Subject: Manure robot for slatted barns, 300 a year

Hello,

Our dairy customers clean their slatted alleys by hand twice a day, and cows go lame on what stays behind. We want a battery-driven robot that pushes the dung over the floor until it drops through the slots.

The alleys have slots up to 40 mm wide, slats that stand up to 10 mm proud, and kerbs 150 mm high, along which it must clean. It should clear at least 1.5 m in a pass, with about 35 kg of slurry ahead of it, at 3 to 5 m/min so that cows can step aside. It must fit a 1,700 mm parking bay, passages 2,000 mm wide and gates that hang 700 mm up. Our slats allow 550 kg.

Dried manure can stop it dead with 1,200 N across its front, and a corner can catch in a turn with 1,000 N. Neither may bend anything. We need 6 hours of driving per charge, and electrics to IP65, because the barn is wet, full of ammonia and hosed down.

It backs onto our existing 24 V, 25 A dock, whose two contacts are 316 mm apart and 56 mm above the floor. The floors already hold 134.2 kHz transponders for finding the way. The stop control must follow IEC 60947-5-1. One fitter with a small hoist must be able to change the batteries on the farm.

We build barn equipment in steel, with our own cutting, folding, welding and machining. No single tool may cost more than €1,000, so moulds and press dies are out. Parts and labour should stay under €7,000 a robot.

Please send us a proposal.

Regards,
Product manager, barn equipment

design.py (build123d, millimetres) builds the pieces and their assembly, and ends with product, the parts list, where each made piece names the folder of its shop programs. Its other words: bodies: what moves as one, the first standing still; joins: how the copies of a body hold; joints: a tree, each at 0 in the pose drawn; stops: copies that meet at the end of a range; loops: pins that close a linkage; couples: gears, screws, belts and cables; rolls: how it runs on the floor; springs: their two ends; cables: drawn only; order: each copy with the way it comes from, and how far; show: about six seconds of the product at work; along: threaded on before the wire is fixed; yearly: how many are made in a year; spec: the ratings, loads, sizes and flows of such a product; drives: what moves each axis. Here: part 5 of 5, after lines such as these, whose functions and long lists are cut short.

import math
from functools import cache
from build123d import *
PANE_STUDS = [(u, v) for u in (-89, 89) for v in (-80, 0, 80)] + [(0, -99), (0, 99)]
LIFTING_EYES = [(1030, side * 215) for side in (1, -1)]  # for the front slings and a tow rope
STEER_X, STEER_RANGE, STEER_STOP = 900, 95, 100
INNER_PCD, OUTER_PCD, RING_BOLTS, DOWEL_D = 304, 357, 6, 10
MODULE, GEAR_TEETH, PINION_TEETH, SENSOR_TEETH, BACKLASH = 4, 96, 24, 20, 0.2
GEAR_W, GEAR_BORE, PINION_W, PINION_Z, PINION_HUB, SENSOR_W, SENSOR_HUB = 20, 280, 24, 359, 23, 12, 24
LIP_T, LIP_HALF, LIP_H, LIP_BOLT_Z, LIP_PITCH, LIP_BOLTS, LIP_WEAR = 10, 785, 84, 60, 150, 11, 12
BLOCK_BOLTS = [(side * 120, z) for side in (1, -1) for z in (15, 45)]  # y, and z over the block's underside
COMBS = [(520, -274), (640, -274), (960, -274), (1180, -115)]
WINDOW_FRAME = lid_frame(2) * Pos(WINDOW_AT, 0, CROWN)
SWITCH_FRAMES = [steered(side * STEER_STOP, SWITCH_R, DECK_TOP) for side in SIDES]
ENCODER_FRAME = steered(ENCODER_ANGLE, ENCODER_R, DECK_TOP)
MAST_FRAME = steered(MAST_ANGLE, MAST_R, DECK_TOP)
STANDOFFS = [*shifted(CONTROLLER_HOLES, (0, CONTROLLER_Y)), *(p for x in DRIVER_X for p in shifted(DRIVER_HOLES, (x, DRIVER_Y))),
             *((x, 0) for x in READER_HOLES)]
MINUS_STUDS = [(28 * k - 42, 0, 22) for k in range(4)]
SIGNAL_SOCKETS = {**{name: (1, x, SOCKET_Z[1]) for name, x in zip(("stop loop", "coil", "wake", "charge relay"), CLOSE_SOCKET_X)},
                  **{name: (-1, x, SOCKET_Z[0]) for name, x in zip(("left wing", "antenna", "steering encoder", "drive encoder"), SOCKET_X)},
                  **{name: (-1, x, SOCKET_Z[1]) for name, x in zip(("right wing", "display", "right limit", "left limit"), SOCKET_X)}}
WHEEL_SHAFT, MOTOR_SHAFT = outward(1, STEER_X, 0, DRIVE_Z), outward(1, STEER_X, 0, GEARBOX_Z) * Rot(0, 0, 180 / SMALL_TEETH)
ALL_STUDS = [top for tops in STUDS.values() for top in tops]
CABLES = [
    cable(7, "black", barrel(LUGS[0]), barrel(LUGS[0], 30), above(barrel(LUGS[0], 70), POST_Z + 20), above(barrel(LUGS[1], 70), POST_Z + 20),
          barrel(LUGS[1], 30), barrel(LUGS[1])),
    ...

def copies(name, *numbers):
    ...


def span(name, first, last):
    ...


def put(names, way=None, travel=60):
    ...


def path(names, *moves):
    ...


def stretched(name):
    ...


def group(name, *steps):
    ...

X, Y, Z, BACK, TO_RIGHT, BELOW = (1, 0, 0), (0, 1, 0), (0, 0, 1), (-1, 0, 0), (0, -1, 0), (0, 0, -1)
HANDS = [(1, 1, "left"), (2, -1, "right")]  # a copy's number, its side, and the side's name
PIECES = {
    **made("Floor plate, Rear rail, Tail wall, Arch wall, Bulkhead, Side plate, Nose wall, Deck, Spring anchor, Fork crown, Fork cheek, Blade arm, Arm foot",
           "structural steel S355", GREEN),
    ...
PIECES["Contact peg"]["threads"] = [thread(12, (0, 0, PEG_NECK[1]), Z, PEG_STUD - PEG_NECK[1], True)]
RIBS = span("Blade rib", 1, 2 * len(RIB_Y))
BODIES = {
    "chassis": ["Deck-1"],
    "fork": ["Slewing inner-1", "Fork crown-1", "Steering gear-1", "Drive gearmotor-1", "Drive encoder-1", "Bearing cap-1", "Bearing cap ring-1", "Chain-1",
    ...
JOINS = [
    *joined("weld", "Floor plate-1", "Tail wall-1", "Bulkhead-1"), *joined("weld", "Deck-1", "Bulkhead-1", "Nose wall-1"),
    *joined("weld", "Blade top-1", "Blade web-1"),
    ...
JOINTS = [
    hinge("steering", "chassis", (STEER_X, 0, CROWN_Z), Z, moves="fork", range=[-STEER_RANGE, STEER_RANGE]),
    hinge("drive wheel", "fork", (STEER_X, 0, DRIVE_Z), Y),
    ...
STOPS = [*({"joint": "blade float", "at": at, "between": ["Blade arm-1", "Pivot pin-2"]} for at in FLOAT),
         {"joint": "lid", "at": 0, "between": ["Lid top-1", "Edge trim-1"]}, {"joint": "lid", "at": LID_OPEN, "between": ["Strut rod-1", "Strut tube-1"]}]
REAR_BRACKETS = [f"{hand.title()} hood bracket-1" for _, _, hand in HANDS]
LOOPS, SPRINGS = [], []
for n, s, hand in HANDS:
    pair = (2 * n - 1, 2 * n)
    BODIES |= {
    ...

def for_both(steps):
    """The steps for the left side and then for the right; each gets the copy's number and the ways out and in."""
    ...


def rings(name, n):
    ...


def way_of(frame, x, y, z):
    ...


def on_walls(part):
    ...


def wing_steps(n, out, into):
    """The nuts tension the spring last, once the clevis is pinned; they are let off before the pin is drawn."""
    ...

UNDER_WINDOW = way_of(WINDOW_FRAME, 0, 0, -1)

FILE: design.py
CHASSIS_STEPS = [
    put("Floor plate-1"), put("Tail wall-1", Z), put(copies("Rear rail", 1, 2), Z, 220), put(copies("Arch wall", 1, 2), Z, 220), put("Bulkhead-1", Z),
    *for_both(lambda n, out, _: [put(f"Side plate-{n}", out)]), put("Nose wall-1", X), put("Deck-1", Z), put(copies("Spring anchor", 1, 2), BELOW, 280),
    *for_both(lambda n, out, into: [
        put(copies("Pivot pin", 2 * n - 1, 2 * n), into), put(copies("Skirt boss", 2 * n - 1, 2 * n), out),
        group(f"arm {n}", put(f"Arm foot-{n}"), put(f"Blade arm-{n}", Z), put(f"Arm lug-{n}", Z), put(f"Arm bush-{n}", out)),
        path(f"@arm {n}", (0, 25 * into[1], 0), (0, 0, -300)),
        put(copies("End washer", 2 * n + 1, 2 * n + 2), into), put(copies("Pin screw", 2 * n - 1, 2 * n), into),
        group(f"eye {n}", put(f"Eye bolt-{n}"), put(f"Eye nut-{2 * n - 1}", BACK, 90)), path(f"@eye {n}", (80, 0, 0), (0, 0, -20), (0, 80 * out[1], 0)),
        path(f"Relief spring-{n}", (0, 40 * into[1], 0), (0, 0, -300)), path(f"Eye nut-{2 * n}", (-64, 0, 0), (0, 0, -25), (0, 80 * out[1], 0))]),
    put("Rear axle-1", Y, 560),
    *for_both(lambda n, out, into: [
        put(f"Axle keeper-{n}", BACK, 20), put(copies("Keeper screw", 2 * n - 1, 2 * n), into, 30),
        group(f"hub {n}", put(f"Rear hub-{n}"), put(rings("Hub bearing", 2 * n - 1), into), put(f"Hub spacer-{n}", out, 80),
              put(rings("Hub bearing", 2 * n), out), put(f"Hub seal-{n}", into)),
        put(f"@hub {n}", out, 120), put(f"Axle washer-{n}", out), put(f"Axle nut-{n}", out),
        group(f"cap {n}", put(f"Hub cap-{n}"), stretched(f"Hub cap ring-{n}")), put(f"@cap {n}", out),
        put([f"Rear rim-{n}", f"Rear tyre-{n}"], out, 120), put(span("Wheel bolt", 4 * n - 3, 4 * n), out)]),
]
FORK_STEPS = [
    group("fork", put("Fork crown-1"), put(copies("Fork cheek", 1, 2), BELOW), put(["Slewing outer-1", "Slewing inner-1"], BELOW, 320),
          put(copies("Gear dowel", 1, 2), Z), put("Steering gear-1", Z), put(span("Gear bolt", 1, RING_BOLTS), Z, 70),
          put(copies("Chain shim", 1, 2), Z), put(copies("Chain shim", 3, 4), Z),
          group("gearmotor", put(["Drive gearmotor-1", "Drive output-1", "Drive encoder-1"]), path("Motor key-1", way_of(MOTOR_SHAFT, 5, 0, 0), (0, 60, 0)),
                put("Motor sprocket-1", Y), put("End washer-1", Y), put("End screw-3", Y)),
          put("@gearmotor", Z), put(span("Gearbox screw", 1, 4), Z, 180), put(["Drive rim-1", "Drive tyre-1"], BELOW, 280),
          group("shaft", put("Drive shaft-1"), put("Wheel key-1", X)), put("@shaft", TO_RIGHT, 230), put("Shaft sleeve-1", Y),
          *for_both(lambda n, out, into: [
              group(f"housing {n}", put(f"Bearing housing-{n}"), put(f"Shaft seal-{n}", into)), put(f"@housing {n}", out, 80),
              put(span("Housing screw", 4 * n - 3, 4 * n), out), put(rings("Shaft bearing", n), out, 70)]),
          put("Shaft washer-2", TO_RIGHT), put("End screw-2", TO_RIGHT), group("cap", put("Bearing cap-1"), stretched("Bearing cap ring-1")),
          put("@cap", TO_RIGHT), put("Case gasket-1", Y), put("Sprocket key-1", X, 15),
          put("Wheel sprocket-1", Y), put("Shaft washer-1", Y), put("End screw-1", Y),
          {"put": ["Chain-1"], "in_place": "wound"}, put(span("Case spacer", 1, 5), Y),
          group("case", put("Chain case-1"), put("Case rim-1", TO_RIGHT), put("Case rim-2", TO_RIGHT), put("Case dome-1", Y), put("Drain nut-1", Y),
                put("Drain plug-1", Y)),
          path("@case", (0, 22, 0), (0, 0, -3), (0, 100, 0)), path("Case seal-1", (0, 0, 8), (0, 0, 220)),
          group("guard", put("Chain guard-1"), put("Nipple nut-1", Y), put("Grease nipple-1", Y)), put("@guard", Z, 220),
          put(span("Case screw", 1, 5), Y), put("Tyre scraper-1", BACK),
          put(copies("Scraper screw", 1, 2), BACK)),
    put("@fork", Z, 400), put(span("Ring bolt", 1, RING_BOLTS), BELOW),
    path(["Steering gearmotor-1", "Steering output-1"], (0, 0, -100), (0, -90, 0), (-220, 0, 0), (0, 0, 300)), put(span("Gearbox screw", 5, 8), Z),
]
DECK_STEPS = [
    put("Pinion key-1", X, 15), path("Steering pinion-1", (0, 0, PINION_HUB + PINION_W + 0.5), (0, -120, 0), (0, 0, 200)), put("End washer-2", Z, 15),
    put("End screw-4", Z, 30),
    group("encoder", put("Encoder bracket-1"), put(["Steering encoder-1", "Encoder shaft-1"], BELOW), put(span("Encoder screw", 1, 3), Z),
          put("Encoder pinion-1", Z), put("Set screw-1", way_of(ENCODER_FRAME, 1, 0, 0))),
    put("@encoder", Z, 100), put(copies("Stop post", 1, 2), Z), put(copies("Post screw", 1, 2), Z, 80),
    *for_both(lambda n, *_: [
        group(f"limit {n}", put(f"Limit switch-{n}"), put(f"Switch nut-{2 * n - 1}", way_of(SWITCH_FRAMES[n - 1], -1, 0, 0)),
              put(f"Switch bracket-{n}", way_of(SWITCH_FRAMES[n - 1], 1, 0, 0)), put(f"Switch nut-{2 * n}", way_of(SWITCH_FRAMES[n - 1], 1, 0, 0))),
              put(f"@limit {n}", Z)]),
    group("tray", put("Coil tray-1"), put("Mast clamp-2", Z), put("Small washer-13", Z), put("Comb screw-10", Z), put("Shelf nut-11", BELOW)), put("@tray", Z),
    put(copies("Tray screw", 3, 4), Z), put(span("Lifting eye", 1, len(LIFTING_EYES)), Z),
    group("mast", put("Cable mast-1"), put("Mast grommet-1", Z), put("Lid switch-1", Z), put("Switch nut-5", BELOW), put("Switch nut-6", Z)), put("@mast", Z),
    group("display", put("Display stand-1"), put("Display-1", way_of(WINDOW_FRAME, 0, 0, 1)), put(span("Display screw", 1, 4), UNDER_WINDOW, 20)),
    put("@display", Z),
    put(["Main fuse-1", "Isolator-1", "Contactor-1", "Charge relay-1", "Wake fuse-1"], Z, 300), put(span("Deck screw", 1, 18), Z, 30),
    put(copies("Mast screw", 1, 2), Z, 30),
    put(span("Cable comb", 1, len(COMBS)), Z), put(span("Small washer", 1, 8), Z), put(span("Comb screw", 1, 8), Z),
    *(put(name, way_of(MAST_FRAME, 1, 0, 0)) for name in ("Mast clamp-1", "Small washer-9", "Comb screw-9")),
    put(copies("Power gland", 1, 2), X, 30), put(["Power gland-3", "Signal gland-1"], Z, 30), put(span("Stud boot", 1, len(ALL_STUDS) - len(MINUS_STUDS)), Z, 30),
]
SUPPLY_STEPS = [
    group("contacts", put("Contact block-1"), put(copies("Peg sleeve", 1, 2), BELOW), put(copies("Contact peg", 1, 2), BELOW, 180),
          *(put(copies(name, 1, 2), Z) for name in ("Peg washer", "Peg lock nut", "Peg lug", "Contact washer", "Peg nut", "Peg boot"))),
    put("@contacts", BACK), put(span("Block washer", 1, len(BLOCK_BOLTS)), BACK), put(span("Block screw", 1, len(BLOCK_BOLTS)), BACK, 80),
    put(span("Antenna spacer", 1, 3), BELOW, 30), put("Tag antenna-1", BELOW, 30), put(span("Small washer", 10, 12), BELOW),
    put(span("Antenna screw", 1, 3), BELOW, 70),
    put("Battery tray-1", Z, 300), put(copies("Tray screw", 1, 2), Z), put("Tie rod-1", Z), put("Tie rod lock nut-1", Z, 240),
    put(span("Battery mat", 1, 4), Z),
    group("controls", put("Control box-1"), *on_walls("socket"),
          put(span("Rubber mount", 1, 4), BELOW),
          group("boards", put("Board carrier-1"), put(span("Standoff", 1, len(STANDOFFS)), BELOW),
                put(["Controller board-1", "Steering board-1", "Driver board-1", "Tag reader-1"], Z), put(span("Board screw", 1, len(STANDOFFS)), Z)),
          put("@boards", Z, 120), put(span("Carrier screw", 1, 4), Z, 30), put("Box lid-1", Z), put(span("Box screw", 1, 4), Z),
          group("shelf", put("Shelf-1"), put(span("Hood nut", 1, 4), BELOW), put("Minus bar-1", Z), put(copies("Mudguard screw", 9, 10), Z),
                put(copies("Shelf nut", 9, 10), BELOW), put(span("Stud boot", len(ALL_STUDS) - len(MINUS_STUDS) + 1, len(ALL_STUDS)), Z)),
          put("@shelf", BELOW), put(span("Shelf nut", 1, 4), BELOW)),
    put("@controls", Z), put(span("Shelf screw", 1, 4), Z), *on_walls("plug"),
    put(copies("Mudguard", 1, 2), Z, 120), put(span("Mudguard screw", 1, 4), Z), put(span("Mudguard screw", 5, 8), X, 30),
    put(span("Shelf nut", 5, 8), BACK, 20),
    *for_both(lambda n, *_: [
        group(f"block {n}", put(f"Battery-{n}"), put(f"Lifting strap-{n}", BELOW, 240)), put(f"@block {n}", Z, 450)]),
    put("Battery clamp-1", Z), put("Clamp nut-1", Z), put(span("Battery lug", 1, 4), Z),
    put("Battery lug-5", Z), put(span("Terminal bolt", 1, 4), Z), put(span("Terminal cap", 1, 4), Z),
]
BLADE_STEPS = [
    group("blade", put("Blade top-1"), put("Blade web-1", BELOW), put(RIBS, BELOW), put(copies("Guide lug", 1, 2), BACK), put(copies("Arm pad", 1, 2), Z),
          put(copies("Wing stop", 1, 2), Z, 110), put("Blade lip-1", X), put("Blade strip-1", X), put(span("Lip bolt", 1, LIP_BOLTS), X),
          path(span("Lip nut", 1, LIP_BOLTS), (-15.5, 0, 0), (0, 0, 20)), put(copies("Wear shoe", 1, 2), BELOW), *for_both(wing_steps)),
    put("@blade", X, 200), put(span("Arm bolt", 1, 8), Z),
    group("panel", put("Front panel-1"), put(copies("Panel pad", 1, 2), BELOW)), put("@panel", X, 200), put(span("Panel screw", 1, 4), BELOW),
]

HOOD_STEPS = [
    group("hood", put("Lid top-1"), put("Lid tail-1", BACK), put("Lid brow-1", X), put("Lid nose-1", X), put("Lid end-1", BACK),
          put(copies("Strut lug", 1, 2), BELOW),
          *for_both(lambda n, out, into: [put(f"Lid stud-{n}", into), put([f"Lid hinge-{n}", f"Lid leaf-{n}"], BELOW)]),
          put(span("Window stud", 1, len(PANE_STUDS)), UNDER_WINDOW), put(span("Window shim", 1, len(PANE_STUDS)), UNDER_WINDOW),
          put("Window gasket-1", UNDER_WINDOW), put("Window pane-1", UNDER_WINDOW), put(span("Window washer", 1, len(PANE_STUDS)), UNDER_WINDOW),
          put(span("Window nut", 1, len(PANE_STUDS)), UNDER_WINDOW), put("Lid magnet-1", BELOW),
          group("skirt", put("Skirt tail-1"), put("Hinge rail-1", Z),
                *for_both(lambda n, out, into: [
                    put(REAR_BRACKETS[n - 1], X), put([f"Strut stud-{n}", *copies("Side nut", 2 * n - 1, 2 * n)], into),
                    group(f"side {n}", put(f"Skirt side-{n}"), put(f"Front hood bracket-{n}", into), put(f"Lid boss-{n}", out), put(f"Edge trim-{n}", Z)),
                    put(f"@side {n}", out, 100), put(copies("Side screw", 4 * n - 3, 4 * n - 2), out)]),
                put("Stop button-1", BACK), put("Stop contact-1", X), put(span("Signal plug", len(SIGNAL_SOCKETS) + 3, len(SIGNAL_SOCKETS) + 4), X, 25),
                put(span("Hood screw", 1, 6), Z, 260)),
          put("@skirt", BELOW, 300), *for_both(lambda n, out,
                                               into: [path(copies("Hinge screw", 2 * n - 1, 2 * n), (70, 0, 0), (0, 100 * into[1], 0), (0, 0, -400))]),
          *for_both(lambda n, out, into: [put([f"Strut rod-{n}", f"Strut tube-{n}"], into),
                                          path(copies("Strut clip", n, n + 2), (20, 0, 0), (0, 60 * into[1], 0), (0, 0, -450)), put(f"Lid screw-{n}", out)])),
    put("@hood", Z, 500), *for_both(lambda n, out, _: [put(copies("Side screw", 4 * n - 1, 4 * n), out)]),
]

# 300 x pi x 3000 rpm / (280 x 30 / 12) is 4.04 m/min, and 185 N m on that wheel is 1.2 kN; 3000 rpm / (250 x 96 / 24) is 18 degrees a second.
product = {
    "name": "Slatted-floor manure scraping robot",
    "yearly": 300,
    "pieces": PIECES,
    "bodies": BODIES,
    "joins": JOINS,
    "joints": JOINTS,
    "stops": STOPS,
    "loops": LOOPS,
    "springs": SPRINGS,
    "couples": [
        {"follows": "drive output", "drive": "drive wheel", "between": ["Motor sprocket-1", "Wheel sprocket-1"], "belt": "Chain-1"},
        {"follows": "steering pinion", "drive": "steering", "ratio": -GEAR_TEETH / PINION_TEETH, "between": ["Steering pinion-1", "Steering gear-1"]},
        {"follows": "encoder pinion", "drive": "steering", "ratio": -GEAR_TEETH / SENSOR_TEETH, "between": ["Encoder pinion-1", "Steering gear-1"]},
    ],
    "drives": [
        {"joint": "drive wheel", "by": ["Drive gearmotor-1", "Drive output-1"], "rated": 185, "peak": 370, "speed": 25.7, "brake": True},
        {"joint": "steering", "by": ["Steering gearmotor-1", "Steering output-1"], "rated": 110, "peak": 220, "speed": 18, "brake": True},
    ],
    "rolls": {"along": list(X), "wheels": [["drive wheel", "Drive tyre-1"], ["left wheel", "Rear tyre-1"], ["right wheel", "Rear tyre-2"]],
              "driven_by": "drive wheel"},
    "cables": CABLES,
    "order": CHASSIS_STEPS + FORK_STEPS + DECK_STEPS + SUPPLY_STEPS + BLADE_STEPS + HOOD_STEPS,
    "show": [
        {"move": {"drive wheel": 150}, "seconds": 1.5, "steady": True},
        {"move": {"drive wheel": 300, "left wing": 30, "blade float": 2}, "seconds": 1.5, "steady": True},
        {"move": {"drive wheel": 400, "left wing": 0, "right wing": 30, "blade float": 0}, "seconds": 1, "steady": True},
        {"move": {"steering": STEER_RANGE, "right wing": 0}, "seconds": 1},
        {"move": {"steering": 0}, "seconds": 1},
    ],
    # IP65 is the rating of the box, motors, sensors and switchgear; the studs stand outside their cases, under grease-filled boots.
    # The hood only sheds splashes and airs the batteries. A wing's load is what the drive gives when its tip catches in a turn.
    "spec": {"grams": 455000, "volts": 24, "watts": 255, "ip": 65, "run_hours": 6, "size": [None, None, 600],
             "loads": [{"on": "Blade web-1", "newtons": 1200, "way": list(BACK)}, *({"joint": f"{hand} wing", "newtons": 1000} for _, _, hand in HANDS)]},
}
